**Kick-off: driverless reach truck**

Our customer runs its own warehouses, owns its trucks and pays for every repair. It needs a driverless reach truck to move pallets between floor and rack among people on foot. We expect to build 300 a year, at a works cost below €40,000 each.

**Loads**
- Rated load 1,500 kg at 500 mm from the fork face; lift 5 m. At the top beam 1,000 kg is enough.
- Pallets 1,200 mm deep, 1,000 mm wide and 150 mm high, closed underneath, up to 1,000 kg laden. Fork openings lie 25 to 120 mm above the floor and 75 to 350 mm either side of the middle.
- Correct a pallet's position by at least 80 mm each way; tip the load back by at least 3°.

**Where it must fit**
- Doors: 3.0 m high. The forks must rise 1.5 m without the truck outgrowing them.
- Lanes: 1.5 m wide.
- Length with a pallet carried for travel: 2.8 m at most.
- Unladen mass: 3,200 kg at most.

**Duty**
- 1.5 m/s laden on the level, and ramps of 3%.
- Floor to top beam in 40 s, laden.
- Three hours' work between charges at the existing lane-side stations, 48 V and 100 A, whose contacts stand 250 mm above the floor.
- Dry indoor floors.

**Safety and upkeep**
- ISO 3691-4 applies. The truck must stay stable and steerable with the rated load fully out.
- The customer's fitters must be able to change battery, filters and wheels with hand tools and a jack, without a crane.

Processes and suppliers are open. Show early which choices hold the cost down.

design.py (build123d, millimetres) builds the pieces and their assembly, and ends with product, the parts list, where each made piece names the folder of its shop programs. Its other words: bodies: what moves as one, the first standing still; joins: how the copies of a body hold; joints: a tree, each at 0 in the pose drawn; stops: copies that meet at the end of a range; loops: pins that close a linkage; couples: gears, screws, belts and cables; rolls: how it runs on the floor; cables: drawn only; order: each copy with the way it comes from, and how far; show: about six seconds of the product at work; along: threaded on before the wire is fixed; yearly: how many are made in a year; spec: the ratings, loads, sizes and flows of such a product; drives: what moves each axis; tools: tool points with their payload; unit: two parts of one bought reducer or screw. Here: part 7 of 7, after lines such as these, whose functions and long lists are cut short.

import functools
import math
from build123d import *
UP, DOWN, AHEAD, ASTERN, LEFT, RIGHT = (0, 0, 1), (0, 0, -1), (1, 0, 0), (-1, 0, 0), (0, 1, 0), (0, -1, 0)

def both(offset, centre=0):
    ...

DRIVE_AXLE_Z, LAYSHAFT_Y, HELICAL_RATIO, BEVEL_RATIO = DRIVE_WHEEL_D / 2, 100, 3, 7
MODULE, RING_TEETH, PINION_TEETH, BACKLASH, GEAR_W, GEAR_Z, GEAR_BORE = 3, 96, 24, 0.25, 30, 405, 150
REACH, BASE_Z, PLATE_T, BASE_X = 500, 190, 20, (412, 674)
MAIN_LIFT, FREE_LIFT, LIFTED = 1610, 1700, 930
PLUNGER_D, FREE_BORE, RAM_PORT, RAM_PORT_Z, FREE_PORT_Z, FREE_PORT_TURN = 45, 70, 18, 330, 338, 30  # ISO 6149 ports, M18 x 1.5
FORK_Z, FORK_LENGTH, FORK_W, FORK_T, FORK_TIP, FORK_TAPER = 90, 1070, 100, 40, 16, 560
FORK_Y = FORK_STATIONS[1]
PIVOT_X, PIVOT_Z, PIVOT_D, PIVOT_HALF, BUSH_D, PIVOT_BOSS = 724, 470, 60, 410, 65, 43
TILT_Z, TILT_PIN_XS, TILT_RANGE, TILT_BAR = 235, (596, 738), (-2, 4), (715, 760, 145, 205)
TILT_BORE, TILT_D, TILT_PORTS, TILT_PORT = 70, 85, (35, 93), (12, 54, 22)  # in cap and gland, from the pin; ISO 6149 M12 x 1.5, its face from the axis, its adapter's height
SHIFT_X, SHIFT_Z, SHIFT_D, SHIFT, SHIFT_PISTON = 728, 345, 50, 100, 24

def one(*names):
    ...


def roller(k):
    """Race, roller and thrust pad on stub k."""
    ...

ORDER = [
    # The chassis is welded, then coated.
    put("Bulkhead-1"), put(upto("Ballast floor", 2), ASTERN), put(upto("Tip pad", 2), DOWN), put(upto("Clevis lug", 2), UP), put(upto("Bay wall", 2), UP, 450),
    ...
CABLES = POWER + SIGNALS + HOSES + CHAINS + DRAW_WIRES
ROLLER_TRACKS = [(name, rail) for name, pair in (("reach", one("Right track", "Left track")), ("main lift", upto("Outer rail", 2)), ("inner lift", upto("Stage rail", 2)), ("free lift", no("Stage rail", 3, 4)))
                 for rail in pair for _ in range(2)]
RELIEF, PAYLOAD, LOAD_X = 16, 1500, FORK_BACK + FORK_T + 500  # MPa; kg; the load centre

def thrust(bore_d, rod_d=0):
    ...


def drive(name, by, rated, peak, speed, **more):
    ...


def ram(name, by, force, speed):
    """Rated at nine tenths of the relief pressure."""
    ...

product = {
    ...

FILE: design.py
    "couples": [
        {"follows": "pinion", "drive": "steer", "ratio": -RING_TEETH / PINION_TEETH, "between": one("Steering pinion", "Ring gear")},
        {"follows": "layshaft", "drive": "traction", "ratio": -BEVEL_RATIO, "between": one("Gearbox layshaft", "Gearbox output"), "unit": True},
        {"follows": "rotor", "drive": "layshaft", "ratio": -HELICAL_RATIO, "between": one("Gearbox input", "Gearbox layshaft"), "unit": True},
        # Both are pairs of leaf chains. It is the free-lift ram that drives, and the carriage that follows at twice its stroke
        {"follows": "inner lift", "drive": "main lift", "ratio": 1, "cable": True},
        {"follows": "free ram", "drive": "free lift", "ratio": 0.5, "cable": True},
        *[{"follows": f"roller {k}", "drive": drive_joint, "between": [roller(k)[1], rail], "friction": True} for k, (drive_joint, rail) in enumerate(ROLLER_TRACKS, 1)],
    ],
    "rolls": {"along": list(AHEAD), "wheels": [["traction", "Drive tyre-1"], ["right wheel", "Load tyre-1"], ["left wheel", "Load tyre-2"]], "driven_by": "traction"},
    "drives": [
        drive("traction", one("Traction motor", "Traction rotor"), 430, 1000, 500, **{"with": "steer"}),
        drive("steer", one("Steering motor", "Steering shaft"), 420, 1000, 90),
        ram("reach", one("Reach barrel", "Reach rod"), thrust(40, 25), 200),
        ram("main lift", one("Main barrel", "Main rod"), 2 * thrust(PLUNGER_D), 75),  # two rams, of which one is named; they share the lift line with the free-lift ram and follow it
        ram("free lift", one("Free barrel", "Free rod"), thrust(FREE_BORE) / 2, 150),
        ram("tilt", one("Tilt barrel", "Tilt rod"), thrust(TILT_BORE) * (PIVOT_Z - TILT_Z) / 1000, 2),
        ram("side shift", one("Shift barrel", "Shift rod"), thrust(40, 22), 50),
    ],
    "tools": [{"on": "Fork-1", "at": [LOAD_X, 0, LIFTED + FORK_Z], "payload_kg": PAYLOAD}],
    "cables": CABLES,  # laid and plugged in before the covers go on
    "order": ORDER,
    "show": [
        {"move": {"traction": 200}, "seconds": 1},
        {"move": {"free lift": FREE_LIFT - LIFTED, "steer": 45}, "seconds": 1},
        {"move": {"main lift": MAIN_LIFT, "steer": 0}, "seconds": 1.5},
        {"move": {"side shift": SHIFT, "tilt": TILT_RANGE[1]}, "seconds": 0.5},
        {"move": {"reach": REACH, "tilt": 0}, "seconds": 1},
        {"move": {"reach": 0, "side shift": 0}, "seconds": 0.8},
        {"move": {"main lift": 0}, "seconds": 1.2},
        {"move": {"free lift": 0, "traction": 0}, "seconds": 1},
    ],
    "spec": {"grams": 2_900_000, "volts": 48,
             "loads": [{"on": f"Fork-{k}", "newtons": round(PAYLOAD * 9.81 / 2), "way": list(DOWN), "at": [LOAD_X, y, LIFTED + FORK_Z]} for k, y in enumerate(both(FORK_Y), 1)]},
}
